A toy brand that sells online wants a small dancing robot for children of three and up: a battery toy that plays a tune, flashes its lamps and dances on a table or smooth floor. The character is a blocky robot in dark blue, with a box head, round ears that glow, box body, block arms and two feet. It should sway from side to side, not march forward. The child can set the arms and turn the ears by hand, and choose off, music only, or music and dance.

It is posted in a plain carton and judged when it is opened, so it must arrive whole and work at once. Broken toys come back at the brand's cost. Children will hold a leg or an arm while it dances, and will drop it. It lives indoors, among dust and hair. It is a cheap product, and cost matters in every choice.

The maker is a general toy factory with moulding, toolmaking, printing, sewing and assembly lines. Its suppliers cover castings, springs, pressed and turned metal, electronics, motors, foam and packaging.

| Need | Target or limit |
|---|---|
| Yearly volume | 200,000 |
| Size while dancing, arms down | 145 wide × 90 deep × 190 mm high at most |
| Mass with cells | 400 g at most |
| Supply | AA cells (IEC R6, up to 14.5 × 50.5 mm), 4.5 V in all |
| Mean power, dancing | 1.3 W |
| Sway | at least 3° each way, 1 to 1.5 times a second |
| Arm swing | at least 12° each way |
| Leg or arm held | no damage, motor not stalled |
| Pull on a hand | 70 N, nothing comes off |
| Fall | 850 mm onto a hard floor, any side |
| Standards | EN 71-1, ASTM F963, IEC 62115 |

---

**Making 300 g sway**

The sway decides the layout, so I start there. The cheapest idea is a spinning weight in a stiff body. At the 400 g limit, tipping the toy about the outer edge of a foot, some 42 mm from the middle, takes 3.9 N × 42 mm = 165 N·mm. A 20 g weight at the very top, 190 mm up, would have to pull with 0.87 N. At 1.5 turns a second that needs a radius of half a metre. So the legs must lift the body.

Each leg hangs by an eye on an eccentric and slides on a fixed pin 20.5 mm lower. The two eccentrics stand half a turn apart, so one side rises as the other sinks. A crankshaft across the toy would swing the feet fore and aft, which is a march. I lay the shafts fore and aft instead, and each foot runs round a small oval across the toy. With a throw of 1.5 mm, the ankles differ by 2.8 mm in height over 46.8 mm at the best point, which is a sway of 3.4°.

Rigid feet would then stand on their edges: a 36 mm sole at 3.4° lifts one side by 2.1 mm. So each leg ends in two 4.4 mm trunnions, held between foot shell and sole, and the floor turns the foot. The feet are 36 × 57 mm. The ankles come within 42.4 mm of each other, which leaves about 6 mm between the feet.

**Torque, and what happens when a child holds on**

If one leg carries the whole toy, the crank needs 0.298 kg × 9.81 × 1.5 mm = 4.4 mN·m. Foot drag at a friction of 0.3 adds 2.9 N × 0.3 × 2.7 mm = 2.3 mN·m. A 130-size brushed motor gives about 0.48 mN·m at 3,700 rpm. A worm of 52:1 at 35 % efficiency would deliver 8.7 mN·m, which leaves little for a held arm. Four spur stages, 8:24, 10:25, 10:25 and 10:28, give 52.5:1. At 65 % that is 16 mN·m at 70 rpm, or 1.2 sways a second.

The last pinion drives both crank gears, so their phase can't slip. It is also the clutch: a spring presses it onto four dogs with 30° flanks. The spring gives about 5.5 N when lifted, and greased dogs have a friction near 0.1, so it lets go at 5.5 × 0.72 × 2.6 mm × 2.8 = 29 mN·m at the cranks, or about 32 with the friction of teeth and bore. The motor stalls near 70 there even on spent cells, so the clutch goes first. Gears are acetal against nylon, on steel shafts in greased moulded bores.

A pin on each eccentric, 2.6 mm off the shaft's axis, works in a forked lever of 9 mm radius. After the fork's play the arm swings about 15° each way. The child must also be able to set the arm, so the lever grips the arm's stub only through an O-ring, 8.5 × 1.5 mm. A plain tight fit would change its grip with every hundredth of a millimetre, but the ring is squeezed by 0.25 mm and forgives that. I estimate that it slips near 20 mN·m, which is 20 × 2.6/9 = 5.8 at the crank. With both arms held the cranks need about 18 mN·m. That is a little over the motor's rating, so it slows but doesn't stall.

**Arms that get pulled**

A 70 N sideways pull on the hand acts 36.9 mm below the shoulder and 13.1 mm in front of it, which is 39.1 mm from its axis. The stub runs in the body's side wall and in a lug of the gearbox, 9.2 mm apart, so the lug takes 70 × 39.1/9.2 = 298 N. The stub's 5 mm tip, with its 2 mm bore, sees about 39 MPa. ABS, good for about 42, leaves almost nothing there, so the stub is acetal, good for about 65. How much its 3 × 10 mm tongue takes depends on the block that clamps it, so that is to be tested. A forked blade on the chest drops into a neck of the stub and keeps it in. The pull presses that blade against the side wall.

**Fitting cells, drive and sound into the boxes**

The arm pins reach 11 mm forward of the torso's middle, and the battery door's inner face is at 29.5. That leaves 18.5 mm. Cells stacked two deep need 29 mm, so all three lie in one layer across the chest. The gearbox fills the back of the torso. A child shouldn't reach the cells without a tool, so the door has two tabs and one captive screw. It must also hold when the toy falls on its face and three cells of 23 g strike it with 0.58 J. A door flush with the chest, 1.7 mm thick, would bow by some 6 mm and draw its 4 mm tabs 2.5 mm out, which leaves barely 1.5 mm under the chest. So the door stands 1 mm proud and is 2.7 mm thick, for 3 g more ABS. That makes it (2.7/1.7)³ = 4 times as stiff and halves the bow to 3 mm. The tabs then draw out by about 1 mm.

The speaker, switch and one single-sided board go in the head's back, with the sound slots. The head splits front and back, so its seam can trap both ears and the torso's flanges without extra fixings. Each ear turns in front of a lamp that stands still and shines through its hub, and a foam pad gives it friction. The switch breaks the battery line at off, feeds sound and light at the next position, and adds the motor at the third. The motor takes about 0.11 A × 4.5 V = 0.5 W, which leaves 0.8 W for music and lamps.

The leads are 28 AWG, and none crosses a joint. Each sub-assembly has its own keyed plug. Hooks in the chest and a slotted post on the gearbox keep the leads off the cranks.

**What 200,000 a year asks of the shapes**

Nearly everything is moulded. Shells, legs and gearbox are ABS. The main walls of shells and gearbox are 1.4 to 1.7 mm thick, and the battery door is 2.7. All have draft along the pull, which is fore and aft for head, torso and gearbox. The parts that glow or are clear are polycarbonate. Slides are kept to where a hole runs across the pull: neck, leg slots, shoulders, elbows and wrists. Shafts and guide pins are cold-headed steel, and the contacts are stamped. Thirty screws of one size, ST2.2 × 8, hold the toy together. Motor, speaker, switch, lamps, plugs, O-rings, plain pins and screws are bought.

**Putting it together**

The gearbox is built first. Two jig pins through its back pass through a hole in each crank gear and set the half turn while the case is closed. The flats on the crankshafts then let the eccentrics go on one way only. Motor and clamp follow, and the gearbox is screwed into the rear torso. The legs go up through their slots, then guide pins and eccentrics are pressed in. The arms are pushed in from the sides, and the chest closes over them and locks them. The rear head slides on, the ears are laid in, the plugs go in and the face closes. Four screws reopen the head, and the eyes' leads are long enough for the face to lie beside it.

**Against the brief**

The changes that I ask for under Pull and Fall are not yet drawn in the model below, and they hold up its release.

- Volume: moulding, heading and stamping suit 200,000 a year. Cost: not costed yet; to be worked out before release.
- Size: met, 128 × 79 × 171 mm while leaning, against 145 × 90 × 190.
- Mass: estimated at 298 g with cells, though it may come out nearer 350; to be weighed.
- Supply: met, three AA cells, 4.5 V; the door clears the largest cell by 0.2 mm.
- Power: 1.3 W expected; to be tested.
- Sway: angle met by geometry, 3.4° against 3°. The rate is 1.2 a second at the motor's rated speed; on fresh and on spent cells it is to be tested. Both cranks turn the same way, so the toy may creep sideways; how far is to be tested.
- Arm swing: met, about 15° where 12° is asked.
- Held leg or arm: the motor isn't stalled, by calculation: the clutch lets go at about 32 mN·m against a stall of 70. Even dry dogs should let go at 58. Wear of the dogs is to be tested.
- Pull of 70 N: missed. The stub's tip holds by calculation on its plain section, 39 MPa against 65, but the notch at its 0.4 mm root isn't counted and its tongue is unproven, and I expect local yield round the elbow's hole in the rear shoulder half from about 47 N, and perhaps in the chest from 50 N. The block has no room for a thicker wall, so it must grow, and the chest must be stiffened where it holds the arm; these, the root and the tongue are to be worked out for 70 N. The arms will then stand wider, for which the brief leaves 17 mm, but the block's corners turn only about 2 mm below the head.
- Fall: to be tested. On its feet, at an estimated 500 N, the crankshafts see about 300 MPa, which is about where their C10C steel yields, so a stronger steel or a thicker shaft has to be settled first; four ribs over the gearbox pass the load to the torso. On its face, the cells should bow the door by some 3 mm, and about 3 mm of its tabs stay under the chest to keep a child from the cells. The door's screw and its pair of tabs then take about 190 N each.
- Standards: to be tested.
- Post: the cells go in at the factory, but the packing isn't designed yet; it must be, and the packed toy then drop-tested.
- Dust and hair: the gears run in their own case, but the leg slots are open, and hair can reach the greased eccentrics and guide pins; to be tested.

One blemish is possible: the webs beside the torso's screw wells are thick, and may leave a faint sink line behind each arm.

design.py (build123d, millimetres) builds the pieces and their assembly, and ends with product, the parts list, where each made piece names the folder of its shop programs. Its other words: bodies: what moves as one, the first standing still; joins: how the copies of a body hold; joints: a tree, each at 0 in the pose drawn; stops: copies that meet at the end of a range; loops: pins that close a linkage; couples: gears, screws, belts and cables; followers: pushed along until they touch; cables: drawn only; order: each copy with the way it comes from, and how far; show: about six seconds of the product at work; yearly: how many are made in a year; spec: the ratings, loads, sizes and flows of such a product; drives: what moves each axis; tools: tool points with their payload. Part 1 of 3:

FILE: design.py
"""Dancing cube robot: a battery toy that rocks, shuffles and swings its arms to music and light.

One motor turns two cranks, half a turn apart. Each leg hangs on an eccentric and slides on a guide pin, so that
its foot runs round a small oval across the toy; a pin on the eccentric rocks the arm of that side,
through a friction ring that lets the arm be set by hand. Gear teeth, clutch dogs, and every bore, slot, fork and
friction ring from the motor to the ankles and shoulders are greased with silicone grease as they go together.
Pieces are laid out on the upright toy: X to its left, Y up from the floor, Z forward, which is the moulds' pull.
"""

from math import acos, asin, atan2, cos, degrees, hypot, pi, radians, sin, tan

from build123d import *


LEFT, RIGHT, FRONT, REAR = 1, -1, 1, -1
SIDES = (LEFT, RIGHT)
CUT = Mode.SUBTRACT

# Mouldings
WALL = 1.6
DRAFT, RIB_DRAFT, PIN_DRAFT = 1, 0.5, 0.6
SEAM, BLOCK_SEAM = 0.3, 0.1  # chamfer on each side of a seam
INSIDE_R, ROOT_R = 0.8, 0.4  # in the corners between walls, and at the roots of ribs and bosses
LEAD_IN, END_PLAY = 0.3, 0.15
RUN, GEAR_RUN, PLAY, SNUG, PRESS, LIGHT_PRESS = 0.2, 0.15, 0.1, 0.05, 0.05, 0.03  # on the diameter
LIP_STEP, LIP_H = 0.8, 1.2

# Screws: ST2.2 pan head, thread-forming
SCREW_D, SCREW_L, SCREW_HEAD_D, SCREW_HEAD_H, SCREW_POINT = 2.2, 8, 4.2, 1.83, 1.76
PILOT_D, CLEAR_D, BOSS_D, WELL_D = 1.8, 2.4, 4.4, 4.5
PC_PILOT_D = 1.95  # polycarbonate crazes round a tighter one
WELL_WALL, WELL_FLOOR, SPIGOT = 1.3, 1.5, 1

# Head; its features are measured from its centre
HEAD_Y = 127
HEAD_W, HEAD_H, HEAD_D, HEAD_R, HEAD_EDGE = 106, 81, 79, 8.5, 2
HEAD_IN = HEAD_D / 2 - WALL
HEAD_SCREWS = [(s * x, y) for x, y in ((36, 29.5), (42.3, -30)) for s in SIDES]
HEAD_JOINT, HEAD_WELL_D, BOSS_FLOOR = 20, 4.4, 1.2  # where the wells meet the posts, which are cored into the face's wall
VENT_L, VENT_W, VENT_PITCH, SPEAKER_Y = 21, 2.3, 7.3, 15.7
SWITCH_Y, SWITCH_STEP = -9.5, 3
RECESS_W, RECESS_H, RECESS_DEPTH, RECESS_FLOOR = 23, 13.6, 3.5, 1.2
WINDOW_W, WINDOW_H = RECESS_W - 2 * RECESS_DEPTH, RECESS_H - 2 * RECESS_DEPTH
MARK_X, MARK_Y, MARK_L, MARK_W, MARK_GAP, MARK_RISE, MARK_RING = 15.5, 11.3, 5, 0.8, 2.2, 0.15, 4
KNOB_W, KNOB_H, KNOB_L = 8.2, 6.2, 5
SLIDER_W, SLIDER_H, SLIDER_T = 24, 9.5, 1.2
SLIDER_Z = -HEAD_D / 2 + RECESS_DEPTH + RECESS_FLOOR + PLAY
EYE_X, EYE_Y, EYE_W, EYE_H, EYE_R = 22, 7, 22, 26, 9
MOUTH_Y, MOUTH_W, MOUTH_H = -20, 32, 7
LENS_W, LENS_H, LENS_T, LENS_Z = 72, 56, 1.6, 30.8
LENS_SCREWS = [(s * EYE_X, y) for y in (24, -12) for s in SIDES]
EYE_LAMP_Z = 29.5

# Ears; measured outward from the head's side
EAR_Y = 2
EAR_D, EAR_H, EAR_EDGE, EAR_WALL = 28.4, 8.2, 1.6, 1.5
FLUTES, FLUTE_D, FLUTE_DEPTH = 20, 2.4, 0.45
POINTER_W, POINTER_FROM, POINTER_TO, POINTER_RISE = 5.8, 5.9, 12.2, 0.3
EAR_BORE, HUB_D, HUB_END, HUB_WALL, HUB_HOLE_D = 21.6, 21.4, 2.4, 1.4, 5.6
EAR_PEG_R, EAR_PEG_D, EAR_PEG_L = 7.6, 2.2, 4
EAR_PEG_FLOAT = 0.2  # each way, in the slot for the second peg
EAR_RIB_L, EAR_RIB_T = 1.8, 1
HUB_FLANGE_D, HUB_FLANGE_Z, HUB_FLANGE_T = 26, -2, 2
EAR_PAD_L, EAR_PAD_W, EAR_PAD_T, EAR_PAD_SQUEEZE = 10, 3, 3, 0.8  # soft foam, which presses the flange's rim with under 2 N
EAR_PAD_SEAT = EAR_PAD_SQUEEZE - EAR_PAD_W - HUB_FLANGE_D / 2
EAR_LAMP_X, HOLDER_L, HOLDER_WALL = 41, 6, 0.9  # the lamp's holder stands on the head's back

# Electrics
SPEAKER_D, SPEAKER_RIM, SPEAKER_H, MAGNET_D, MAGNET_H = 29, 2.6, 7.9, 14, 3
SPEAKER_TABS = [(s * 2, -9.5) for s in SIDES]
SPEAKER_SCREW_X, STRAP_W, PAD_D, PAD_T, PAD_SQUEEZE = 19.5, 7, 10, 2, 0.3
STRAP_Z = SPEAKER_H + PAD_T * (1 - PAD_SQUEEZE) - HEAD_IN
SWITCH_L, SWITCH_W, SWITCH_H, LEVER_W, LEVER_L, LEVER_ROOT = 16, 7, 6.6, 3, 4.8, 2
SWITCH_PINS = [(k * SWITCH_STEP / 2, y) for y in (1.75, -1.75) for k in (3, 1, -1, -3)]
SWITCH_PIN_W, SWITCH_HOLE_D = 0.6, 1
SWITCH_Z = SLIDER_Z + SLIDER_T + 0.3
BOARD_W, BOARD_H, BOARD_T, BOARD_R, BOARD_Z = 40, 28, 1.6, 2, SWITCH_Z + SWITCH_H
BOARD_SCREWS = [(-16, 10), (16, -10)]
SOCKETS = {"Supply": (3, 6, -10, 180), "Drive": (5, -2.5, -10, 180), "Speaker": (2, -14.5, -3.3, 180),
           "Ear": (4, 16, 9, -90), "Eye": (4, 16, 1, -90)}  # JST SH, one to each sub-assembly: ways, x, y, turn
SOCKET_PITCH, SOCKET_W, SOCKET_H, PLUG_W, PLUG_H, PLUG_SEAT, PLUG_GRIP = 1, 2.9, 4.25, 1.9, 5, 1.3, 0.02
LAMP_D, LAMP_FLANGE_D, LAMP_FLANGE_T, LAMP_H, LAMP_LEG_L, LAMP_LEG_X, LAMP_LEG_W = 5, 5.8, 1, 8.6, 4, 1.25, 0.5
WIRE_D, SUPPLY_VOLTS = 0.8, 4.5  # 28 AWG

# Torso; its top stands inside the head
TORSO_W, TORSO_H, TORSO_Y, TORSO_D, TORSO_R, TORSO_EDGE = 76.2, 65.6, 61.2, 62.4, 3.8, 1.5
TORSO_SEAM = 28
TORSO_IN = TORSO_D / 2 - WALL
TORSO_SCREWS = [(s * 31.5, 59.2) for s in SIDES]
TORSO_WELL_D, TORSO_JOINT = 5, 13
TORSO_WELL_WALL, WELL_WEB = 1, (5.4, 1.2)  # the web's width at the torso's back and at the well's end
DIAMOND_Y, DIAMOND_R, DIAMOND_EDGE, DIAMOND_DRAFT = 56.5, 1.2, 0.8, 2
DIAMONDS = [(0, 20.4, 6), (16, 16, 3.3), (-16, 16, 3.3)]  # x, side, height
LEG_SLOT_W, LEG_SLOT_X, LEG_SLOT_TOP = 5.6, 13, 43.5
RAIL_X, RAIL_Y, RAIL_L = 40.5, 89.35, 44  # the flanges that the head traps
HOOK_T, HOOK_REACH = 1.7, 1.6
NECK_W = {FRONT: 77.1, REAR: 75.1}
NOTCH_W, NOTCH_Z, NOTCH_DRAFT = 11, 7, 4  # the leads' way into the head, whose sides lean for the mould's shut-off
LEDGES, LOCATORS, LEDGE_T = (6, 14), (10,), 1.4  # x of the ribs over and under the gearbox
SIDE_X = TORSO_W / 2 - TORSO_SEAM * tan(radians(DRAFT))

# Battery bay for three IEC R6 (AA) cells, 14.5 x 50.5 at most
CELL_D, CELL_L, NUB_D, NUB_H, CELL_PITCH, CELL_Z = 14.3, 50.3, 5.1, 1.2, 14.7, 22.1
BAY_W, BAY_H, BAY_WALL, BAY_FLOOR, POCKET_W = 60.6, 47.6, 1.5, 14.8, 52.7
BAY_BACK = BAY_FLOOR - BAY_WALL
CONTACT_X, CONTACT_T, CONTACT_W, CONTACT_H, CONTACT_R = 28.55, 0.4, 10.5, 14.4, 1
CONTACT_SLOT, CONTACT_LAP, DIMPLE_D, DIMPLE_H = 1.4, 1, 1.4, 1.2
TAG_W, TAG_L, TAG_HOLE_D, TAG_ROOT_R, TAG_BEND_R = 2.6, 3.2, 1, 0.2, 0.4
TAG_Y = BAY_BACK - CELL_Z - SNUG  # where the tag lies, bent over behind the bay's floor
CELL_PLUS = CONTACT_X - CONTACT_T - DIMPLE_H
CELL_SPRING_D, CELL_SPRING_WIRE, CELL_SPRING_FREE = 5, 0.5, 8
CELL_SPRING_L = CELL_PLUS + CONTACT_X - CONTACT_T - CELL_L
DOOR_W, DOOR_H, DOOR_T, DOOR_R, DOOR_SCREW_Y, DOOR_EAR_D, DOOR_BOSS_H = 59.6, 47.6, 1.7, 2, 34.3, 7.4, 1.6
DOOR_EAR_SLOPE, DOOR_LEDGE, DOOR_TILT = 30, 1.5, 12  # the ear's flanks run out into the door's edge; the door goes in tilted
DOOR_TAB_X, DOOR_TAB_W, DOOR_TAB_T, DOOR_TAB_ROOT, DOOR_POCKET = 14, 12, 1.5, 2.1, 2
DOOR_TAB_L = 4  # stays under the lid when the cells bow the door in a fall
DOOR_RISE, DOOR_BEVEL = 1, 20  # the door stands proud of the chest, 2.7 thick in all, which halves that bow
DOOR_FRONT = TORSO_D / 2 + DOOR_RISE
DOOR_Z = TORSO_D / 2 - DOOR_T
DOOR_TOP = TORSO_Y + DOOR_H / 2
TAG_BEND_L = (TAG_BEND_R + CONTACT_T / 2) * pi / 2
DOOR_SCREW_L, WAIST_D, WAIST_L = 13, 1.5, 7.4  # a captive screw, waisted between head and thread
DOOR_SEAT = TORSO_D / 2 - SCREW_HEAD_H
RETAINER_D, RETAINER_BORE, RETAINER_T = 4.5, 1.6, 0.8  # closes to the thread's root, and is a pitch thick
RETAINER_Z = DOOR_Z - DOOR_BOSS_H - PLAY - RETAINER_T
CELL_MARK, NUB_MARK, SIGN_X, MARK_DEPTH = (40, 10), (1.5, 4), 15, 0.2  # each cell's outline and poles
HOOKS, HOOK_W, HOOK_L, HOOK_GAP, RIB_T = [(0, 78, 0, 4), (16, 81, 90, 2)], 1.2, 3, 1.2, 1.2  # for the leads: x, y, turn, opening

# Arms; measured from the middle of each block
SHOULDER_X, SHOULDER_Y = 49.4, 73
ARM_TILT, ARM_SPLAY, ELBOW_BEND, ARM_SWING = 9, 5, 26, 19
ARM_RAISE = (-126.6, 72)  # by hand, back and forward until the arm meets the head
SHOULDER_SIZE, FOREARM_SIZE, BLOCK_R, BLOCK_EDGE = (17, 17.6, 17), (16.6, 17, 17.2), 1.7, 1.4
ELBOW_D, ELBOW_BORE, ELBOW_DROP, FOREARM_DROP = 11.5, 7.2, 10.1, 12.4
FLANGE_W, FLANGE_T, FLANGE_SEAT, FLANGE_RIB = 13.2, 1.4, 1.7, (2.6, 1.4, 2.6)
HAND_FLANGE_Y = FLANGE_SEAT + FLANGE_T / 2 - FOREARM_SIZE[1] / 2
ELBOW_UPPER, ELBOW_LOWER = ELBOW_DROP + FLANGE_SEAT + FLANGE_T / 2 - SHOULDER_SIZE[1] / 2, FOREARM_DROP + HAND_FLANGE_Y
WRIST_D, HAND_Y, HAND_D, HAND_WALL, HAND_L, HAND_MOUTH, FINGER_R, FINGER_EDGE = 6.7, -17.4, 14.4, 2, 14.4, 8.3, 3, 0.6
WRIST_BORE = 3.2
TONGUE_T, TONGUE_W, TONGUE_END, TONGUE_HOLE_D = 3, 10, 4.4, 4.4

# Shoulders; x from the toy's middle. The stub runs in the side wall and in a lug of the gearbox, and the lever straddles that lug
STUB_D = 12
JOURNAL_D, NECK_D, STUB_TIP_D, STUB_BORE, STUB_BLEND = 10.8, 9.2, 5, 2, 0.4
RING_BORE, RING_CORD, RING_GROOVE_W, RING_LAND = 8.5, 1.5, 2, 1.2  # O-ring, squeezed by a sixth
KEEPER_T, KEEPER_W, KEEPER_SLOT, KEEPER_TIP = 1.3, 15, 9.7, -4.5  # a fork on the torso's front, in the stub's neck
LEVER_HUB_D, LEVER_HUB_L, RING_LEAD_IN, PRONG_T, PRONG_TIP = 14.4, 5.2, 0.9, 1.8, -1.2
LUG_W, LUG_T, CRADLE_T, CRADLE_TOP = 12, 2.7, 1.2, -5
FORK_R, FORK_T, FORK_W, FORK_GAP, FORK_TIP, FORK_ROOT = 9, 2, 10.2, 3.4, 10.8, 20
KEEPER_X = SIDE_X - WALL - END_PLAY - KEEPER_T / 2
LEVER_X = KEEPER_X - KEEPER_T / 2 - RUN - LEVER_HUB_L / 2
STUB_END = LEVER_X - LEVER_HUB_L / 2
RING_X = STUB_END + RING_LAND + RING_GROOVE_W / 2
LUG_X = STUB_END - RUN - LUG_T / 2
PRONG_X = LUG_X - LUG_T / 2 - RUN - PRONG_T / 2
STUB_TIP = PRONG_X - PRONG_T / 2 - PLAY

# Gear train, 52.5 : 1
MODULE, LAST_MODULE, SHIFT, BACKLASH, PRESSURE = 0.5, 0.8, 0.4, 0.16, 20
STAGES = [(8, 24, MODULE), (10, 25, MODULE), (10, 25, MODULE), (10, 28, LAST_MODULE)]  # pinion, wheel, module
SPANS = [(pinion + wheel) * module / 2 for pinion, wheel, module in STAGES]
CRANK_X, CRANK_Y = SPANS[3], SHOULDER_Y
SECOND_Y = CRANK_Y - SPANS[2]
FIRST_Y = SECOND_Y - SPANS[1]
MOTOR_Y = FIRST_Y - SPANS[0]
FACE = 2.2
FIRST_Z, SECOND_Z, CLUTCH_Z, CRANK_GEAR_Z = -25.4, -22.6, -18.8, -13.6  # each wheel's rear face
FIRST_L, SECOND_L, SECOND_TEETH_L, PINION_L = 6, 8.8, 6.8, 4.2
CLUTCH_PINION_L, DOG_H, DOG_R, DOG_FLANK, DOG_LAND, DOGS = 7.4, 0.5, 2.6, 30, 0.3, 4
CLUTCH_SPRING_D, CLUTCH_SPRING_WIRE, CLUTCH_SPRING_L, CLUTCH_SPRING_FREE, SPRING_POCKET = 4.2, 0.45, 5.5, 8.5, 2.7
CLUTCH_SPRING_Z = CLUTCH_Z + FACE + CLUTCH_PINION_L - SPRING_POCKET
SHAFT_D, GEAR_HUB_D, SHAFT_COLLAR_D, SHAFT_COLLAR_T, SHAFT_CHAMFER = 2, 3.8, 4.6, 1, 0.2
CLUTCH_HUB_L = 6  # ends clear of its bearing, for the gate's sake; the shaft's tip takes the thrust
CLUTCH_SHAFT, SHAFT_COLLAR_Z = (-27.8, -1.5), CLUTCH_SPRING_Z + CLUTCH_SPRING_L
PIN_Z, FIRST_PIN_L, SECOND_PIN_L = -27.5, 10, 20  # trapped between the gearbox's halves
CRANK_FACE, CRANK_WEB, CRANK_RIM_D, CRANK_HUB_D, CRANK_HUB = 4, 1.6, 16.6, 6, (-14.6, -6.4)
CRANKSHAFT_D, CRANKSHAFT, FLAT_X = 3, (-21, 2), -1.1  # its flats lie opposite the throw
TIMING_R, TIMING_D = 5.6, 2  # holes for the jig that sets the cranks half a turn apart
THROW, ECCENTRIC_D, ECCENTRIC_FLANGE_D, ECCENTRIC_FLANGE_T = 1.5, 8, 10.4, 1.2
ARM_PIN_D, ARM_PIN_R, ARM_PIN_END = 3, 2.6, 11
GUIDE_X, GUIDE_Y = 18.3, CRANK_Y - 20.5
GUIDE_D, GUIDE_HEAD_D, GUIDE_HEAD_T, GUIDE_HEAD_EDGE, GUIDE_FOOT = 3, 6.6, 1.2, 0.4, -11

# 130 motor and gearbox
MOTOR_D, MOTOR_FLATS, MOTOR_L, MOTOR_EDGE, MOTOR_Z = 20, 15, 25, 1, -16
MOTOR_BOSS_D, MOTOR_NOSE, MOTOR_TAIL_D, MOTOR_TAIL, MOTOR_SHAFT_L = 6, 1.6, 10, 2, 9.5
TERMINAL_X, TERMINAL_Z, TERMINAL_W, TERMINAL_H = 5, 7, 2, 2.5
CLAMP_Y, MOTOR_RING_D = MOTOR_Y + 13, 14.5
CASE_WALL, CASE_BACK, CASE_SPLIT, CASE_FRONT = 1.4, -29, -22.5, -2.7
CASE_EDGE, CASE_INSIDE_R = CASE_WALL, CASE_WALL / 2
CASE_R, CORNER_X, CORNER_Y, CORNER_R = 13.7, 16.5, 40.4, 5
CASE_SCREWS = [(s * 15.5, 41.4) for s in SIDES] + [(0, CRANK_Y + 9.6)]
MOUNTS = [(s * x, y) for x, y in ((27.5, 86.5), (25.5, 40.5)) for s in SIDES]
MOUNT_D, MOUNT_H, MOUNT_INSIDE_R, CLAMP_W, THRUST_D = 8, 11, 0.5, 6, 13
WIRE_POST_Y, WIRE_POST_TOP, WIRE_POST_SLOT = 80, 9.5, 3

# Legs and feet; a foot is measured from the floor under its ankle
LEG_W, LEG_T, LEG_L, LEG_EYE_D, LEG_TILT = 11.4, 4.4, 57.5, 14, 6.5
LEG_FACE = LEG_T / 2 + END_PLAY
ECCENTRIC_Z = PLAY - LEG_FACE
FOOT_W, FOOT_L, FOOT_H, FOOT_R, FOOT_EDGE, SOLE_H = 36, 57, 19.6, 4.5, 2, 3.2
COLLAR_W, COLLAR_H, COLLAR_R, COLLAR_EDGE = 20, 3.7, 2.6, 1.3
ANKLE_H, TRUNNION_D, TRUNNION_L, TRUNNION_BORE, SADDLE_W, ANKLE_TRAVEL = 16, 4.4, 10, 1.8, 9, 10
SOLE_SCREWS, SOLE_JOINT = [(0, s * 19) for s in SIDES], 4.2
LEG_SPLAY = degrees(atan2(GUIDE_X - CRANK_X, CRANK_Y - GUIDE_Y))

LEAN, CRANK_ANGLE, RIGHT_FOOT_TILT, LEFT_EAR_TURN = 4, 38, 4.5, -12

ALONG_X = Location(Plane.YZ)  # a sketch's x is Y, its y is Z
ALONG_Y = Rot(-90, 0, 0)
AXLE = Pos(-SHOULDER_X) * ALONG_X  # for pieces measured from the shoulder's middle: heights are x from the toy's middle
UP = (Align.CENTER, Align.CENTER, Align.MIN)


# Sketches and features that the pieces share

def rounded(w, h, r=0, at=(0, 0), turn=0):
    with BuildSketch() as outline:
        with Locations(at):
            if r:
                RectangleRounded(w, h, r, rotation=turn)
            else:
                Rectangle(w, h, rotation=turn)
    return outline.sketch


def disc(d):
    with BuildSketch() as outline:
        Circle(d / 2)
    return outline.sketch


def obround(a, b, w):
    with BuildSketch() as outline:
        SlotCenterPoint((Vector(a) + Vector(b)) / 2, b, w)
    return outline.sketch


def drafted(outline, start, end, angle=DRAFT, edge=0, seam=0, mode=Mode.ADD, on=Location(), foot=0):
    """The outline drawn from height start to end, narrowing by the draft; its far edge rounded, its near one chamfered,
    or blended with the radius foot into the wall that it stands on."""
    prism = extrude(outline.face(), abs(end - start), dir=(0, 0, 1), mode=Mode.PRIVATE).solid()
    if angle:
        prism = prism.draft(prism.faces().sort_by(Axis.Z)[1:-1], Plane.XY, angle).solid()
    if edge:
        prism = prism.fillet(edge, prism.faces().sort_by(Axis.Z)[-1].edges())
    if seam:
        prism = prism.chamfer(seam, None, prism.faces().sort_by(Axis.Z)[0].edges())
    if foot:
        sunk = Solid.extrude(Face(outline.face().outer_wire().offset_2d(foot + SNUG)), (0, 0, -PLAY))
        prism = prism.fuse(sunk).solid()
        prism = prism.fillet(foot, holes_in(prism, 0))
    add(on * Pos(Z=start) * (prism if end > start else prism.mirror(Plane.XY)), mode=mode)


def cone(d_start, d_end, start, end, mode=Mode.ADD):
    (low, d_low), (high, d_high) = sorted([(start, d_start), (end, d_end)])
    with Locations((0, 0, low)):
        if d_low == d_high:
            Cylinder(d_low / 2, high - low, align=UP, mode=mode)
        else:
            Cone(d_low / 2, d_high / 2, high - low, align=UP, mode=mode)


def rod(d, start, end, mode=Mode.ADD):
    cone(d, d, start, end, mode)


def flared(d, length):
    return d + 2 * abs(length) * tan(radians(RIB_DRAFT))


def post(d, root, tip, mode=Mode.ADD):
    """A drafted boss or core pin, d across at its tip."""
    cone(flared(d, tip - root), d, root, tip, mode)


def footed_post(d, root, tip):
    drafted(disc(flared(d, tip - root)), root, tip, RIB_DRAFT, foot=ROOT_R)


def toward(start, end):
    return 1 if end > start else -1


def bore(d, mouth, floor, depth=None, entry=0):
    """A cored hole with its lead-in. A long one has its size from the entry's end to that depth, and is drafted before and beyond."""
    way, taper = toward(mouth, floor), 2 * tan(radians(PIN_DRAFT))
    end = mouth + way * depth if depth else floor
    rod(d, mouth, end, CUT)
    cone(d + 2 * LEAD_IN, d, mouth, mouth + way * LEAD_IN, CUT)
    if entry:
        cone(d + entry * taper, d, mouth, mouth + way * entry, CUT)
    if depth:
        cone(d, d - abs(floor - end) * taper, end, floor, CUT)


def screw_boss(root, tip, depth=None, pilot=PILOT_D):
    post(BOSS_D, root, tip)
    bore(pilot, tip, tip + depth * toward(tip, root) if depth else root, LEAD_IN)


def well_bore(mouth, joint, d):
    way = toward(mouth, joint)
    seat = joint - way * WELL_FLOOR
    post(d, mouth, seat, CUT)
    wide = flared(d, seat - mouth)
    cone(wide + 0.4, wide - 0.1, mouth, mouth + way * 0.25, CUT)
    rod(CLEAR_D, seat, joint, CUT)


def screw_well(mouth, joint, d=WELL_D, socket=SPIGOT, wall=WALL, footed=False):
    """A well from the outer face, whose floor meets the mating boss at joint, in a socket that locates it."""
    way = toward(mouth, joint)
    if footed:
        footed_post(d + 2 * WELL_WALL, mouth + way * wall, joint + way * socket)
    else:
        post(d + 2 * WELL_WALL, mouth + way * wall / 2, joint + way * socket)
    well_bore(mouth, joint, d)
    if socket:
        cone(BOSS_D + PLAY, BOSS_D + 3 * PLAY, joint, joint + way * socket, CUT)


def holes_in(piece, z):
    """The edges round all that stands on, or is sunk into, the piece's faces at height z."""
    level = piece.faces().filter_by(Plane.XY).filter_by_position(Axis.Z, z - 0.01, z + 0.01)
    return [e for face in level for wire in face.inner_wires() for e in wire.edges()]


def along_pull(x):
    """The long edges that run with the mould's pull at that distance from the middle."""
    return [e for e in edges() if e.length > 10 and abs(e.tangent_at().Z) > 0.99 and abs(abs(e.center().X) - x) < 0.45]


def shaft(d, start, end):
    cone(d - 2 * SHAFT_CHAMFER, d, start, start + SHAFT_CHAMFER)
    rod(d, start + SHAFT_CHAMFER, end - SHAFT_CHAMFER)
    cone(d, d - 2 * SHAFT_CHAMFER, end - SHAFT_CHAMFER, end)


def polar(r, angle):
    return r * cos(radians(angle)), r * sin(radians(angle))


def gear_radii(stage, wheel):
    """Teeth, shift, and root and tip radius of a stage's pinion or wheel. Pinions are shifted out and topped."""
    teeth, module = STAGES[stage][wheel], STAGES[stage][2]
    shift, addendum = (-SHIFT, 1) if wheel else (SHIFT, 0.8)
    return teeth, shift, module * (teeth / 2 + shift - 1.2), module * (teeth / 2 + shift + addendum)


def gear(stage, wheel):
    """Involute teeth, the first on +X."""
    teeth, shift, root, tip = gear_radii(stage, wheel)
    alpha = radians(PRESSURE)
    base = STAGES[stage][2] * teeth / 2 * cos(alpha)
    involute = lambda a: tan(a) - a
    half = lambda r: degrees((pi / 2 + 2 * shift * tan(alpha) - BACKLASH / 2) / teeth + involute(alpha) - involute(acos(min(base / r, 1))))
    flank = [max(base, root) + (tip - max(base, root)) * (k / 4) ** 1.5 for k in range(5)]
    with BuildSketch() as outline:
        with BuildLine():
            for k in range(teeth):
                middle, pitch = 360 * k / teeth, 360 / teeth
                for hand in SIDES:
                    Spline([polar(r, middle + hand * half(r)) for r in flank])
                    if root < base:
                        Line(polar(root, middle + hand * half(base)), polar(base, middle + hand * half(base)))
                CenterArc((0, 0), tip, middle - half(tip), 2 * half(tip))
                CenterArc((0, 0), root, middle + half(root), pitch - 2 * half(root))
        make_face()
    return outline.sketch


def teeth_on(stage, wheel, start, end):
    drafted(gear(stage, wheel), start, end, 0)


# Head

def neck_opening(way, mode=CUT, reach=10):
    drafted(rounded(NECK_W[way], reach, at=(0, -HEAD_H / 2 + 5 - reach / 2)), 0, way * (TORSO_D / 2 + END_PLAY), RIB_DRAFT, mode=mode)


def ear_bores(mode=CUT, reach=HEAD_W + 2):
    with Locations((0, EAR_Y)):
        Cylinder(EAR_BORE / 2, reach, rotation=(0, 90, 0), mode=mode)


def head_shell(way):
    """Half the head, with a lapped rim, half of each ear's bearing, and hooks over the torso's flanges."""
    inset = lambda d: rounded(HEAD_W - 2 * d, HEAD_H - 2 * d, HEAD_R - d)
    drafted(inset(0), 0, way * HEAD_D / 2, edge=HEAD_EDGE, seam=SEAM)
    if way == REAR:
        drafted(inset(LIP_STEP + PLAY / 2), 0, LIP_H, 0)
        drafted(inset(WALL), 0, LIP_H, 0, mode=CUT)
        drafted(rounded(NECK_W[way], 10, at=(0, -HEAD_H / 2)), 0, LIP_H, 0, mode=CUT)
    else:
        drafted(inset(LIP_STEP), 0, LIP_H + PLAY, 0, mode=CUT)
    drafted(inset(WALL), 0, way * HEAD_IN, edge=0.6, mode=CUT)
    neck_opening(way)
    ear_bores()
    low, high = -HEAD_H / 2 + WALL - 0.3, RAIL_Y - HEAD_Y + WALL / 2 - 0.05 + HOOK_T
    top = HEAD_SCREWS[-1][1] - HEAD_WELL_D / 2 if way == REAR else high  # the rear hooks are tied to the lower wells
    for s in SIDES:
        root, tip = way * (HEAD_IN + 0.2), way * (LIP_H + 1)
        drafted(rounded(HOOK_T, top - low, at=(s * (RAIL_X + HOOK_T / 2), (top + low) / 2)), root, tip, RIB_DRAFT)
        drafted(rounded(HOOK_T + HOOK_REACH, HOOK_T, at=(s * (RAIL_X + (HOOK_T - HOOK_REACH) / 2), high - HOOK_T / 2)), root, tip, RIB_DRAFT)
    fillet([e for e in along_pull(RAIL_X + HOOK_T) if e.center().Y < RAIL_Y - HEAD_Y], ROOT_R)


def ear_lamp_holder():
    """For the left ear: a channel whose top cradles the lamp on the ear's axis. Its ribs run on to the side wall, under the ear's pad."""
    seat, top, side = LAMP_D + PLAY, LAMP_D / 4, HEAD_W / 2 - WALL
    with BuildPart() as holder:
        drafted(rounded(WALL, 2 * seat, at=(side, 0)), -HEAD_IN, EAR_PAD_SEAT, 0)  # the strip of side wall that the ribs blend into
        drafted(rounded(2 * side, HEAD_H), 0, -HEAD_IN, mode=CUT)
        for s in SIDES:
            for end, height in ((EAR_LAMP_X + HOLDER_L, top), (side, EAR_PAD_SEAT)):
                at = ((EAR_LAMP_X + end) / 2, s * (seat + HOLDER_WALL) / 2)
                drafted(rounded(flared(end - EAR_LAMP_X, HEAD_IN + height), flared(HOLDER_WALL, HEAD_IN + height), at=at), -HEAD_IN, height, RIB_DRAFT)
        drafted(rounded(flared(HOLDER_WALL, HEAD_IN + top), seat + 2, at=(EAR_LAMP_X + HOLDER_WALL / 2, 0)), -HEAD_IN, top, RIB_DRAFT, foot=ROOT_R)
        for x, y in ((EAR_LAMP_X + HOLDER_WALL, seat / 2), (side - WALL / 4, seat - 1)):  # where the ribs meet the web, and the side wall
            fillet([e for e in along_pull(x) if abs(e.center().Y) < y], ROOT_R)
        with Locations(ALONG_X):
            rod(seat, EAR_LAMP_X - 1, EAR_LAMP_X + HOLDER_L + 1, CUT)
        drafted(rounded(2 * HOLDER_L + 2, seat, at=(EAR_LAMP_X, 0)), 0, top, 0, mode=CUT)
    return holder.part


def make_head_rear():
    back = -HEAD_D / 2
    with BuildPart() as shell:
        head_shell(REAR)
        with Locations(*HEAD_SCREWS):
            screw_well(back, HEAD_JOINT, HEAD_WELL_D, footed=True)
        # switch recess
        with Locations((0, SWITCH_Y)):
            drafted(rounded(RECESS_W + 1.6, RECESS_H + 1.6), -HEAD_IN, SLIDER_Z - PLAY, 45, foot=INSIDE_R)
            drafted(rounded(RECESS_W, RECESS_H), back, back + RECESS_DEPTH, 45, mode=CUT)
            drafted(rounded(WINDOW_W, WINDOW_H), back, SLIDER_Z, 0, mode=CUT)
        # speaker seat
        with Locations((0, SPEAKER_Y)):
            footed_post(SPEAKER_D + 2.4, -HEAD_IN, -HEAD_IN + SPEAKER_RIM)
            post(SPEAKER_D + 0.3, -HEAD_IN + SPEAKER_RIM, -HEAD_IN, CUT)
        # sound slots
        with Locations(*[(0, SPEAKER_Y + k * VENT_PITCH) for k in (-1, 0, 1)]):
            drafted(obround((-(VENT_L - VENT_W) / 2, 0), ((VENT_L - VENT_W) / 2, 0), VENT_W), back, -HEAD_IN, 0, mode=CUT)
        mouths = shell.faces().sort_by(Axis.Z)[0].inner_wires()
        fillet([e for w in mouths if abs(w.center(CenterOf.BOUNDING_BOX).Y - SWITCH_Y) < 1 for e in w.edges()], 2)
        mouths = shell.faces().sort_by(Axis.Z)[0].inner_wires()
        fillet([e for w in mouths if abs(w.center(CenterOf.BOUNDING_BOX).Y - SPEAKER_Y) < VENT_PITCH + 1 for e in w.edges()], 0.4)
        # the marks that the switch is set by
        with BuildSketch(Plane.XY.offset(back)):
            with Locations((MARK_X - MARK_GAP / 2, SWITCH_Y), (MARK_X + MARK_GAP / 2, SWITCH_Y), (0, SWITCH_Y + MARK_Y)):
                Rectangle(MARK_W, MARK_L)
            with Locations((-MARK_X, SWITCH_Y)):
                SlotOverall(MARK_L, MARK_RING, rotation=90)
                SlotOverall(MARK_L - 2 * MARK_W, MARK_RING - 2 * MARK_W, rotation=90, mode=CUT)
        extrude(amount=-MARK_RISE)
        # bosses for the speaker's clamp and the board
        with Locations(*[(s * SPEAKER_SCREW_X, SPEAKER_Y) for s in SIDES]):
            screw_boss(-HEAD_IN, STRAP_Z)
        with Locations(*[(x, SWITCH_Y + y) for x, y in BOARD_SCREWS]):
            screw_boss(-HEAD_IN, BOARD_Z)
        for s in SIDES:
            add(Pos(0, EAR_Y) * Rot(Z=90 * (1 - s)) * ear_lamp_holder())
    return shell.part


def face_openings(grow):
    eyes = [rounded(EYE_W + 2 * grow, EYE_H + 2 * grow, EYE_R + grow, (s * EYE_X, EYE_Y)) for s in SIDES]
    return eyes + [rounded(MOUTH_W + 2 * grow, MOUTH_H + 2 * grow, MOUTH_H / 2 - 0.5 + grow, (0, MOUTH_Y))]


def make_head_front():
    with BuildPart() as shell:
        head_shell(FRONT)
        with Locations(*HEAD_SCREWS):
            screw_boss(HEAD_IN, HEAD_JOINT, HEAD_D / 2 - BOSS_FLOOR - HEAD_JOINT)
        with Locations(*LENS_SCREWS):
            screw_boss(HEAD_IN, LENS_Z)
        for opening in face_openings(PLAY):
            drafted(opening, HEAD_IN, HEAD_D / 2, 0, mode=CUT)
    return shell.part


def make_face_lens():
    """Eyes and mouth stand up from one plate as hollow light boxes; each eye has a socket for its lamp."""
    with BuildPart() as lens:
        drafted(rounded(LENS_W, LENS_H, EYE_R), LENS_Z - LENS_T, LENS_Z)
        for outer, inner in zip(face_openings(0), face_openings(-LENS_T)):
            drafted(outer, LENS_Z, HEAD_D / 2, edge=0.5)
            drafted(inner, LENS_Z - LENS_T, HEAD_D / 2 - LENS_T, edge=0.5, mode=CUT)
        for z, r in ((LENS_Z, INSIDE_R), (LENS_Z - LENS_T, INSIDE_R + LENS_T)):
            fillet(holes_in(lens, z), r)
        with Locations(*[(s * EYE_X, EYE_Y) for s in SIDES]):
            post(LAMP_D + 2.6, HEAD_D / 2 - LENS_T, EYE_LAMP_Z)
            fillet(holes_in(lens, HEAD_D / 2 - LENS_T), ROOT_R)
            bore(LAMP_D + PLAY, EYE_LAMP_Z, HEAD_D / 2 - LENS_T, LAMP_H - LAMP_FLANGE_T - LAMP_D / 2, entry=2.5)
        with Locations(*LENS_SCREWS):
            rod(CLEAR_D, LENS_Z - LENS_T, LENS_Z, CUT)
    return lens.part


def make_ear_cap():
    with BuildPart() as cap:
        cone(EAR_D, EAR_D - 2 * EAR_H * tan(radians(DRAFT)), 0, EAR_H)
        fillet(cap.edges().sort_by(Axis.Z)[-1], EAR_EDGE)
        with PolarLocations(EAR_D / 2 + FLUTE_D / 2 - FLUTE_DEPTH, FLUTES, 180 / FLUTES):
            cone(FLUTE_D, FLUTE_D + 2 * EAR_H * tan(radians(DRAFT)), 0, EAR_H, CUT)
        inside, ceiling = EAR_D - 2 * EAR_WALL - 0.3, EAR_H - EAR_WALL
        drafted(disc(inside), 0, ceiling, edge=INSIDE_R, mode=CUT)
        with PolarLocations(inside / 2 - EAR_RIB_L / 2 + 0.2, 4):
            drafted(rounded(EAR_RIB_L + 0.4, EAR_RIB_T), ceiling, HUB_END, RIB_DRAFT)
        with Locations((0, EAR_PEG_R), (0, -EAR_PEG_R)):
            post(EAR_PEG_D + 1, ceiling, HUB_END)
            rod(EAR_PEG_D, HUB_END, HUB_END - EAR_PEG_L + LEAD_IN)
            cone(EAR_PEG_D, EAR_PEG_D - 2 * LEAD_IN, HUB_END - EAR_PEG_L + LEAD_IN, HUB_END - EAR_PEG_L)
        with BuildSketch(Plane.XY.offset(EAR_H)) as pointer:
            Polygon((-POINTER_W / 2, -POINTER_FROM), (0, -POINTER_TO), (POINTER_W / 2, -POINTER_FROM), align=None)
            fillet(pointer.vertices(), 0.3)
        extrude(amount=POINTER_RISE)
    return cap.part


def make_ear_hub():
    """A cup that turns all round in the head's seam. The lamp, which stands still, shines through the hole in its floor."""
    rear = HUB_FLANGE_Z - HUB_FLANGE_T
    with BuildPart() as hub:
        drafted(disc(HUB_FLANGE_D), rear, HUB_FLANGE_Z, 0, edge=0.6)
        cone(HUB_D, HUB_D - 2 * (HUB_END - HUB_FLANGE_Z) * tan(radians(DRAFT)), HUB_FLANGE_Z, HUB_END)
        post(HUB_D - 2 * HUB_WALL - 0.2, HUB_END, HUB_FLANGE_Z, CUT)
        rod(HUB_HOLE_D, rear, HUB_FLANGE_Z, CUT)
        for s in SIDES:
            drafted(obround((0, s * EAR_PEG_R), (0, s * (EAR_PEG_R + 0.6)), BOSS_D), HUB_FLANGE_Z, HUB_END, RIB_DRAFT)
        # one peg locates the cap, and the other turns it in a slot, which takes up the scatter of their distance
        with Locations((0, EAR_PEG_R)):
            bore(EAR_PEG_D + SNUG, HUB_END, HUB_FLANGE_Z)
        ends = [(0, s * EAR_PEG_FLOAT - EAR_PEG_R) for s in SIDES]
        drafted(obround(*ends, EAR_PEG_D + SNUG), HUB_END, HUB_FLANGE_Z, 0, mode=CUT)
        drafted(obround(*ends, EAR_PEG_D + SNUG + 2 * LEAD_IN), HUB_END, HUB_END - LEAD_IN, 45, mode=CUT)
    return hub.part


def make_ear_pad():
    """Self-adhesive, on the head's side wall. The ear is laid squarely on to its edge, and turns with about 0.015 N m."""
    with BuildPart() as pad:
        drafted(rounded(EAR_PAD_W, EAR_PAD_L), 0, EAR_PAD_T, 0)
    return pad.part


def make_slider():
    with BuildPart() as slider:
        drafted(rounded(SLIDER_W, SLIDER_H, 1), 0, SLIDER_T, 0)
        drafted(rounded(KNOB_W, KNOB_H, 0.9), 0, -KNOB_L, edge=0.6)
        drafted(rounded(LEVER_W + 2 * PLAY, LEVER_W + 2 * PLAY), SLIDER_T, WALL - KNOB_L, RIB_DRAFT, mode=CUT)
    return slider.part


def make_speaker_clamp():
    with BuildPart() as clamp:
        drafted(obround((-SPEAKER_SCREW_X, 0), (SPEAKER_SCREW_X, 0), STRAP_W), 0, WALL)
        with Locations(*[(s * SPEAKER_SCREW_X, 0) for s in SIDES]):
            rod(CLEAR_D, 0, WALL, CUT)
    return clamp.part


def make_speaker_pad():
    with BuildPart() as pad:
        rod(PAD_D, 0, PAD_T)
    return pad.part


def make_board():
    with BuildPart() as board:
        with BuildSketch():
            RectangleRounded(BOARD_W, BOARD_H, BOARD_R)
            with Locations(*BOARD_SCREWS):
                Circle(CLEAR_D / 2, mode=CUT)
            with Locations(*SWITCH_PINS):
                Circle(SWITCH_HOLE_D / 2, mode=CUT)
        extrude(amount=BOARD_T)
    return board.part


# Torso

def torso_outline(inset):
    return rounded(TORSO_W - 2 * inset, TORSO_H - 2 * inset, TORSO_R - inset, (0, TORSO_Y))


def leg_slot(side, mode=CUT):
    """Runs out through floor and side wall, as the mould's slide draws."""
    low = TORSO_Y - TORSO_H / 2 - 3
    drafted(rounded(LEG_SLOT_TOP - low, LEG_SLOT_W, at=((LEG_SLOT_TOP + low) / 2, 0)), side * (TORSO_W / 2 + 2), side * LEG_SLOT_X, RIB_DRAFT, mode=mode, on=ALONG_X)


def wire_notch(mode=CUT, reach=8):
    drafted(rounded(NOTCH_W, reach, at=(0, TORSO_Y + TORSO_H / 2 - 4 + reach / 2)), TORSO_SEAM, NOTCH_Z, NOTCH_DRAFT, mode=mode)


def torso_well():
    """The left screw well's wall. A web fills the slit between it and the torso's side, and tapers as the slit widens, against sink."""
    root, reach = -TORSO_IN - WALL / 2, TORSO_W / 2 - WALL - TORSO_SCREWS[0][0]
    with BuildPart() as well:
        loft([Pos(Z=z) * rounded(reach, width, at=(reach / 2, 0)) for z, width in zip((root, TORSO_JOINT), WELL_WEB)])
        post(TORSO_WELL_D + 2 * TORSO_WELL_WALL, root, TORSO_JOINT)
    return well.part


def make_torso_rear():
    back = -TORSO_D / 2
    with BuildPart() as tub:
        drafted(torso_outline(0), TORSO_SEAM, back, edge=TORSO_EDGE, seam=SEAM)
        for x, side, height in DIAMONDS:
            drafted(rounded(side, side, DIAMOND_R, (x, DIAMOND_Y), 45), back, back - height, DIAMOND_DRAFT, DIAMOND_EDGE)
        with Locations((0, RAIL_Y)):
            Box(2 * RAIL_X, WALL, RAIL_L)
        drafted(torso_outline(WALL), TORSO_SEAM, -TORSO_IN, edge=0.5, mode=CUT)
        for x, side, height in DIAMONDS:
            drafted(rounded(side - 2 * WALL, side - 2 * WALL, DIAMOND_R, (x, DIAMOND_Y), 45), -TORSO_IN, -TORSO_IN - height, DIAMOND_DRAFT, INSIDE_R, mode=CUT)
        for s in SIDES:
            leg_slot(s)
            with Locations(Pos(0, SHOULDER_Y) * ALONG_X):
                rod(STUB_D + RUN, s * (SIDE_X - WALL - 1), s * SIDE_X, CUT)
                cone(STUB_D + RUN, STUB_D + RUN + 2, s * (SIDE_X - LEAD_IN), s * (SIDE_X - LEAD_IN + 1), CUT)
        wire_notch()
        for s, at in zip(SIDES, TORSO_SCREWS):
            add(Pos(at) * Rot(Z=90 * (1 - s)) * torso_well())
        with Locations(*TORSO_SCREWS):
            well_bore(back, TORSO_JOINT, TORSO_WELL_D)
        # the gearbox's bosses, and ribs that locate it; those above take the legs' thrust when the toy falls on its feet
        with Locations(*MOUNTS):
            screw_boss(-TORSO_IN, CASE_SPLIT)
        for places, end, case in ((LEDGES, 1, CRANK_Y + CASE_R), (LOCATORS, -1, CORNER_Y - CORNER_R)):
            face = case + end * (SNUG - (CASE_SPLIT + TORSO_IN) * tan(radians(RIB_DRAFT)))
            wall = TORSO_Y + end * (TORSO_H / 2 - WALL)
            for x in [s * x for x in places for s in SIDES]:
                drafted(rounded(LEDGE_T, abs(wall - face), at=(x, (wall + face) / 2)), -TORSO_IN, CASE_SPLIT + WALL, RIB_DRAFT)
    return tub.part


def door_outline(grow):
    ear_r = DOOR_EAR_D / 2 + grow
    with BuildSketch() as outline:
        with Locations((0, TORSO_Y)):
            RectangleRounded(DOOR_W + 2 * grow, DOOR_H + 2 * grow, DOOR_R + grow)
        with Locations((0, DOOR_SCREW_Y - ear_r / cos(radians(DOOR_EAR_SLOPE)))):
            Triangle(a=DOOR_W / 2, B=DOOR_EAR_SLOPE, C=DOOR_EAR_SLOPE, align=(Align.CENTER, Align.MAX), rotation=180)
        fillet(outline.vertices().sort_by(Axis.Y)[0], ear_r)
    return outline.sketch


CONTACTS = [(LEFT, 1, 1), (RIGHT, 0.5, 2), (LEFT, -0.5, 2), (RIGHT, -1, 1)]  # from minus to plus: side, row, cells that it meets
CELLS = [(LEFT, 1), (RIGHT, 0), (LEFT, -1)]  # the side of its minus end, row


def contact_width(cells):
    return CONTACT_W + (cells - 1) * CELL_PITCH


def hook_windows(mode=CUT):
    """Through the bay's floor, so that the mould forms the hooks without a slide."""
    for x, y, turn, opening in HOOKS:
        drafted(rounded(opening + 0.2, HOOK_L + 0.4, at=(-0.1, 0)), BAY_FLOOR, BAY_BACK - HOOK_GAP, 0, mode=mode, on=Pos(x, y) * Rot(Z=turn))

def cell_marks():
    """The outline of an AA cell in each row, with its plus and minus."""
    (length, width), (nub_l, nub_w) = CELL_MARK, NUB_MARK
    with BuildSketch() as marks:
        for side, row in CELLS:
            y = TORSO_Y + row * CELL_PITCH
            add(rounded(length, width, 2 * MARK_W, (0, y)))
            add(rounded(length - 2 * MARK_W, width - 2 * MARK_W, MARK_W, (0, y)), mode=CUT)
            add(rounded(nub_l, nub_w, at=(-side * (length + nub_l) / 2, y)))
            for x, turn in ((side * SIGN_X, 0), (-side * SIGN_X, 0), (-side * SIGN_X, 90)):
                add(rounded(MARK_L, MARK_W, at=(x, y), turn=turn))
    return marks.sketch


def keeper():
    """A forked blade that slides down the side wall into the left stub's neck as the torso is closed."""
    with BuildPart() as blade:
        drafted(rounded(flared(KEEPER_T, TORSO_IN), flared(KEEPER_W, TORSO_IN), at=(KEEPER_X, 0)), TORSO_IN, KEEPER_TIP, RIB_DRAFT, edge=LEAD_IN)
        with BuildSketch(Plane.YZ):
            Circle(KEEPER_SLOT / 2)
            with Locations((0, KEEPER_TIP)):
                Trapezoid(KEEPER_SLOT + 1.2, -KEEPER_TIP, degrees(atan2(-KEEPER_TIP, 0.6)), align=(Align.CENTER, Align.MIN))
        extrude(amount=TORSO_W / 2, mode=CUT)
    return blade.part


def make_torso_front():
    front, ledge, screw_tip = TORSO_D / 2, DOOR_Z - BAY_WALL, DOOR_SEAT - DOOR_SCREW_L
    with BuildPart() as lid:
        drafted(torso_outline(0), TORSO_SEAM, front, edge=TORSO_EDGE, seam=SEAM)
        drafted(torso_outline(WALL + PLAY), TORSO_SEAM, TORSO_SEAM - 2)
        drafted(torso_outline(WALL + 1.3), TORSO_SEAM - 2, TORSO_IN, edge=INSIDE_R, mode=CUT)
        # battery bay, with the door's ledge and screw boss
        drafted(door_outline(DOOR_LEDGE), TORSO_IN, ledge)
        drafted(rounded(BAY_W, BAY_H, DOOR_R, (0, TORSO_Y)), ledge, BAY_BACK, RIB_DRAFT, edge=BAY_WALL)
        with Locations((0, DOOR_SCREW_Y)):
            post(DOOR_EAR_D + 0.6, TORSO_IN, RETAINER_Z - WELL_WALL)
            post(BOSS_D, RETAINER_Z, screw_tip - 2)
        with Locations(*TORSO_SCREWS):
            screw_boss(TORSO_IN, TORSO_JOINT, front - BOSS_FLOOR - TORSO_JOINT)
        drafted(door_outline(PLAY), front, DOOR_Z, 0, mode=CUT)
        with Locations((0, DOOR_SCREW_Y)):
            rod(DOOR_EAR_D - 0.2, DOOR_Z, DOOR_Z - DOOR_BOSS_H, CUT)
            rod(RETAINER_D + RUN, DOOR_Z, RETAINER_Z, CUT)
            post(CLEAR_D, RETAINER_Z, DOOR_SEAT - WAIST_L, CUT)  # the thread comes free in here, before it meets its washer
            bore(PILOT_D, DOOR_SEAT - WAIST_L, screw_tip - 0.8, LEAD_IN)
        drafted(rounded(POCKET_W, BAY_H - 2 * BAY_WALL, 1, (0, TORSO_Y)), DOOR_Z, BAY_FLOOR, RIB_DRAFT, edge=INSIDE_R, mode=CUT)
        for row in (-0.5, 0.5):
            drafted(rounded(POCKET_W - 12, RIB_T, at=(0, TORSO_Y + row * CELL_PITCH)), BAY_FLOOR, BAY_FLOOR + 3.5, RIB_DRAFT)
        fillet(holes_in(lid, BAY_FLOOR), ROOT_R)
        extrude(Pos(Z=BAY_FLOOR) * cell_marks(), MARK_DEPTH, dir=(0, 0, -1), mode=CUT)
        # T-slots for the contacts; their tags pass through the floor
        for side, row, cells in CONTACTS:
            x, y = side * (CONTACT_X + 0.2 - CONTACT_SLOT / 2), TORSO_Y + row * CELL_PITCH
            drafted(rounded(CONTACT_SLOT, contact_width(cells) + 0.4, at=(x, y)), DOOR_Z, BAY_FLOOR, RIB_DRAFT, mode=CUT)
            drafted(rounded(3, contact_width(cells) - 2 * CONTACT_LAP, at=(x - side * 1.5, y)), DOOR_Z, BAY_FLOOR, RIB_DRAFT, mode=CUT)
            drafted(rounded(CONTACT_SLOT - 0.35, TAG_W + 0.3, at=(x, y)), BAY_FLOOR, BAY_BACK, 0, mode=CUT)
        with Locations(*[(s * DOOR_TAB_X, DOOR_TOP, DOOR_Z) for s in SIDES]):
            Box(DOOR_TAB_W + 0.4, 2 * (DOOR_TAB_L + 0.7), DOOR_POCKET, align=(Align.CENTER, Align.CENTER, Align.MAX), mode=CUT)
        for s in SIDES:
            add(Pos(0, SHOULDER_Y) * Rot(Z=90 * (1 - s)) * keeper())
        # hooks that keep the cells' leads off the cranks, and ribs that back the motor when the toy falls on its chest
        for x, y, turn, opening in HOOKS:
            on = Pos(x, y) * Rot(Z=turn)
            drafted(rounded(opening + HOOK_W, HOOK_L, at=(HOOK_W / 2, 0)), BAY_BACK, BAY_BACK - HOOK_GAP - HOOK_W, 0, on=on)
        hook_windows()
        for s in SIDES:
            rib = rounded(RIB_T, 4, at=(s * (MOTOR_RING_D + MOTOR_TAIL_D) / 4, MOTOR_Y))
            drafted(rib, BAY_BACK, MOTOR_Z + MOTOR_L + WALL + 2 * END_PLAY, RIB_DRAFT)
    return lid.part


def make_battery_door():
    with BuildPart() as door:
        drafted(door_outline(-0.05), DOOR_Z, TORSO_D / 2, 0)
        drafted(door_outline(-0.05), TORSO_D / 2, DOOR_FRONT, DOOR_BEVEL)
        for s in SIDES:
            tab = rounded(DOOR_TAB_W, DOOR_TAB_ROOT + DOOR_TAB_L, at=(s * DOOR_TAB_X, DOOR_TOP + (DOOR_TAB_L - DOOR_TAB_ROOT) / 2))
            drafted(tab, DOOR_Z, DOOR_Z - DOOR_TAB_T, 0)
        with Locations((0, DOOR_SCREW_Y)):
            rod(DOOR_EAR_D - 0.5, DOOR_Z, DOOR_Z - DOOR_BOSS_H)
            rod(WELL_D, DOOR_FRONT, DOOR_SEAT, CUT)
            rod(CLEAR_D, DOOR_SEAT, DOOR_Z - DOOR_BOSS_H, CUT)
    return door.part


def contact(cells, bent=True):
    """A dimple for each cell meets its plus nub or centres its spring. The tag is bent over once the plate is in its slot."""
    knee = TAG_Y + TAG_BEND_R
    with BuildPart() as plate:
        drafted(rounded(contact_width(cells), CONTACT_H, CONTACT_R), 0, CONTACT_T, 0)
        drafted(rounded(TAG_W, -knee, at=(0, knee / 2)), 0, CONTACT_T, 0)
        fillet([e for e in plate.edges().filter_by(Axis.Z) if (e.center() - Vector(0, -CONTACT_H / 2)).length < TAG_W / 2 + 0.1], TAG_ROOT_R)
        with GridLocations(CELL_PITCH, 0, cells, 1):
            cone(DIMPLE_D + 2 * DIMPLE_H, DIMPLE_D, CONTACT_T, CONTACT_T + DIMPLE_H)
            cone(DIMPLE_D + 2 * DIMPLE_H, DIMPLE_D, 0, DIMPLE_H, CUT)
        root = plate.faces().sort_by(Axis.Y)[0]
        if bent:
            revolve(root, Axis((0, knee, CONTACT_T + TAG_BEND_R), (-1, 0, 0)), 90)
        else:
            extrude(root, TAG_BEND_L)
        tip = Pos(0, TAG_Y - CONTACT_T, CONTACT_T + TAG_BEND_R) * ALONG_Y if bent else Pos(0, knee - TAG_BEND_L)
        drafted(rounded(TAG_W, TAG_L - TAG_W / 2, at=(0, TAG_W / 4 - TAG_L / 2)), 0, CONTACT_T, 0, on=tip)
        with Locations(tip * Pos(0, TAG_W / 2 - TAG_L)):
            rod(TAG_W, 0, CONTACT_T)
            if cells == 1:
                rod(TAG_HOLE_D, 0, CONTACT_T, CUT)
    return plate.part


def make_bridge_contact():
    return contact(2)


def make_end_contact():
    return contact(1)


def coil(outer, wire, length):
    rod(outer, 0, length)
    rod(outer - 2 * wire, 0, length, CUT)


def make_cell_spring():
    with BuildPart() as spring:
        coil(CELL_SPRING_D, CELL_SPRING_WIRE, CELL_SPRING_L)
    return spring.part


# Gearbox, whose shafts run in greased moulded bores

def case_outline(inset):
    """Round both crank gears and down past the motor."""
    big, small = CASE_R - inset, CORNER_R - inset
    dx, dy = CORNER_X - CRANK_X, CORNER_Y - CRANK_Y
    slope = degrees(atan2(dy, dx) + acos((big - small) / hypot(dx, dy)))
    with BuildSketch() as outline:
        with BuildLine():
            upper = CenterArc((CRANK_X, CRANK_Y), big, slope, 90 - slope)
            lower = CenterArc((CORNER_X, CORNER_Y), small, -90, 90 + slope)
            flank = Line(lower @ 1, upper @ 0)
            mirror([upper, lower, flank], Plane.YZ)
            Line(upper @ 1, (-CRANK_X, CRANK_Y + big))
            Line((-CORNER_X, CORNER_Y - small), lower @ 0)
        make_face()
    return outline.sketch


def motor_outline(grow=0, y=0):
    with BuildSketch() as outline:
        with Locations((0, y)):
            Circle(MOTOR_D / 2 + grow)
            Rectangle(2 * MOTOR_D, MOTOR_FLATS + 2 * grow, mode=Mode.INTERSECT)
    return outline.sketch


CRANKS = [(s * CRANK_X, CRANK_Y) for s in SIDES]
GUIDES = [(s * GUIDE_X, GUIDE_Y) for s in SIDES]
CASE_JOINT = CASE_SPLIT - SPIGOT


def crank_turn(side):
    return CRANK_ANGLE + 90 * (1 - side)


def make_gearbox_rear():
    floor = CASE_BACK + CASE_WALL
    with BuildPart() as case:
        drafted(case_outline(0), CASE_SPLIT, CASE_BACK, edge=CASE_EDGE)
        drafted(case_outline(CASE_WALL), CASE_SPLIT, floor, edge=CASE_INSIDE_R, mode=CUT)
        for y, wheel_z in ((FIRST_Y, FIRST_Z), (SECOND_Y, SECOND_Z)):
            with Locations((0, y)):
                post(BOSS_D, floor, wheel_z - END_PLAY)
                bore(SHAFT_D + SNUG, wheel_z - END_PLAY, PIN_Z)
        with Locations((0, CRANK_Y)):
            post(BOSS_D, floor, FIRST_Z - END_PLAY)
            bore(SHAFT_D + GEAR_RUN, FIRST_Z - END_PLAY, CLUTCH_SHAFT[0] - END_PLAY)
        with Locations(*CRANKS):
            post(SHAFT_D + 2.8, floor, CRANK_HUB[0] - END_PLAY)
            bore(SHAFT_D + RUN, CRANK_HUB[0] - END_PLAY, floor, CRANK_HUB[0] - CRANKSHAFT[0], entry=3.5)
        fillet(holes_in(case, floor), ROOT_R)
        with Locations(*CASE_SCREWS):
            screw_well(CASE_BACK, CASE_JOINT, wall=CASE_WALL)
        # the timing jig's two pins stand up through these holes, and each crank gear goes on in one position only
        with Locations(*[Vector(at) + polar(-TIMING_R, crank_turn(s)) for s, at in zip(SIDES, CRANKS)]):
            rod(TIMING_D, CASE_BACK, floor, CUT)
    return case.part


def shoulder_lug():
    """The left stub's inner bearing, and two ribs that cradle the lever until the stub is pushed in."""
    reach = LEVER_X + LEVER_HUB_L / 4 - LUG_X
    with BuildPart() as cradle:
        for s in SIDES:
            rib = rounded(reach, flared(CRADLE_T, CASE_SPLIT - CRADLE_TOP), at=(LUG_X + reach / 2, s * (LUG_W / 2 - CRADLE_T)))
            drafted(rib, CASE_SPLIT, CRADLE_TOP, RIB_DRAFT)
        with Locations(ALONG_X):
            rod(LEVER_HUB_D + 2 * END_PLAY, LUG_X, LUG_X + reach, CUT)
    with BuildPart() as lug:
        drafted(rounded(flared(LUG_T, CASE_SPLIT), flared(LUG_W, CASE_SPLIT), at=(LUG_X, 0)), CASE_SPLIT, LUG_W / 2, RIB_DRAFT)
        fillet(lug.edges().filter_by(Axis.X).group_by(Axis.Z)[-1], LUG_W / 2 - 1)
        add(cradle.part)
    return lug.part


def lug_bore(side, mode=CUT, past=0.05):
    inner, outer, d = LUG_X - LUG_T / 2 - 0.05, LUG_X + LUG_T / 2, STUB_TIP_D + RUN
    with Locations(Pos(0, SHOULDER_Y) * ALONG_X):
        rod(d, side * inner, side * outer, mode)
        cone(d, d + 2 * STUB_BLEND, side * (outer - STUB_BLEND), side * outer, mode)
        rod(d + 2 * STUB_BLEND, side * outer, side * (outer + past), mode)
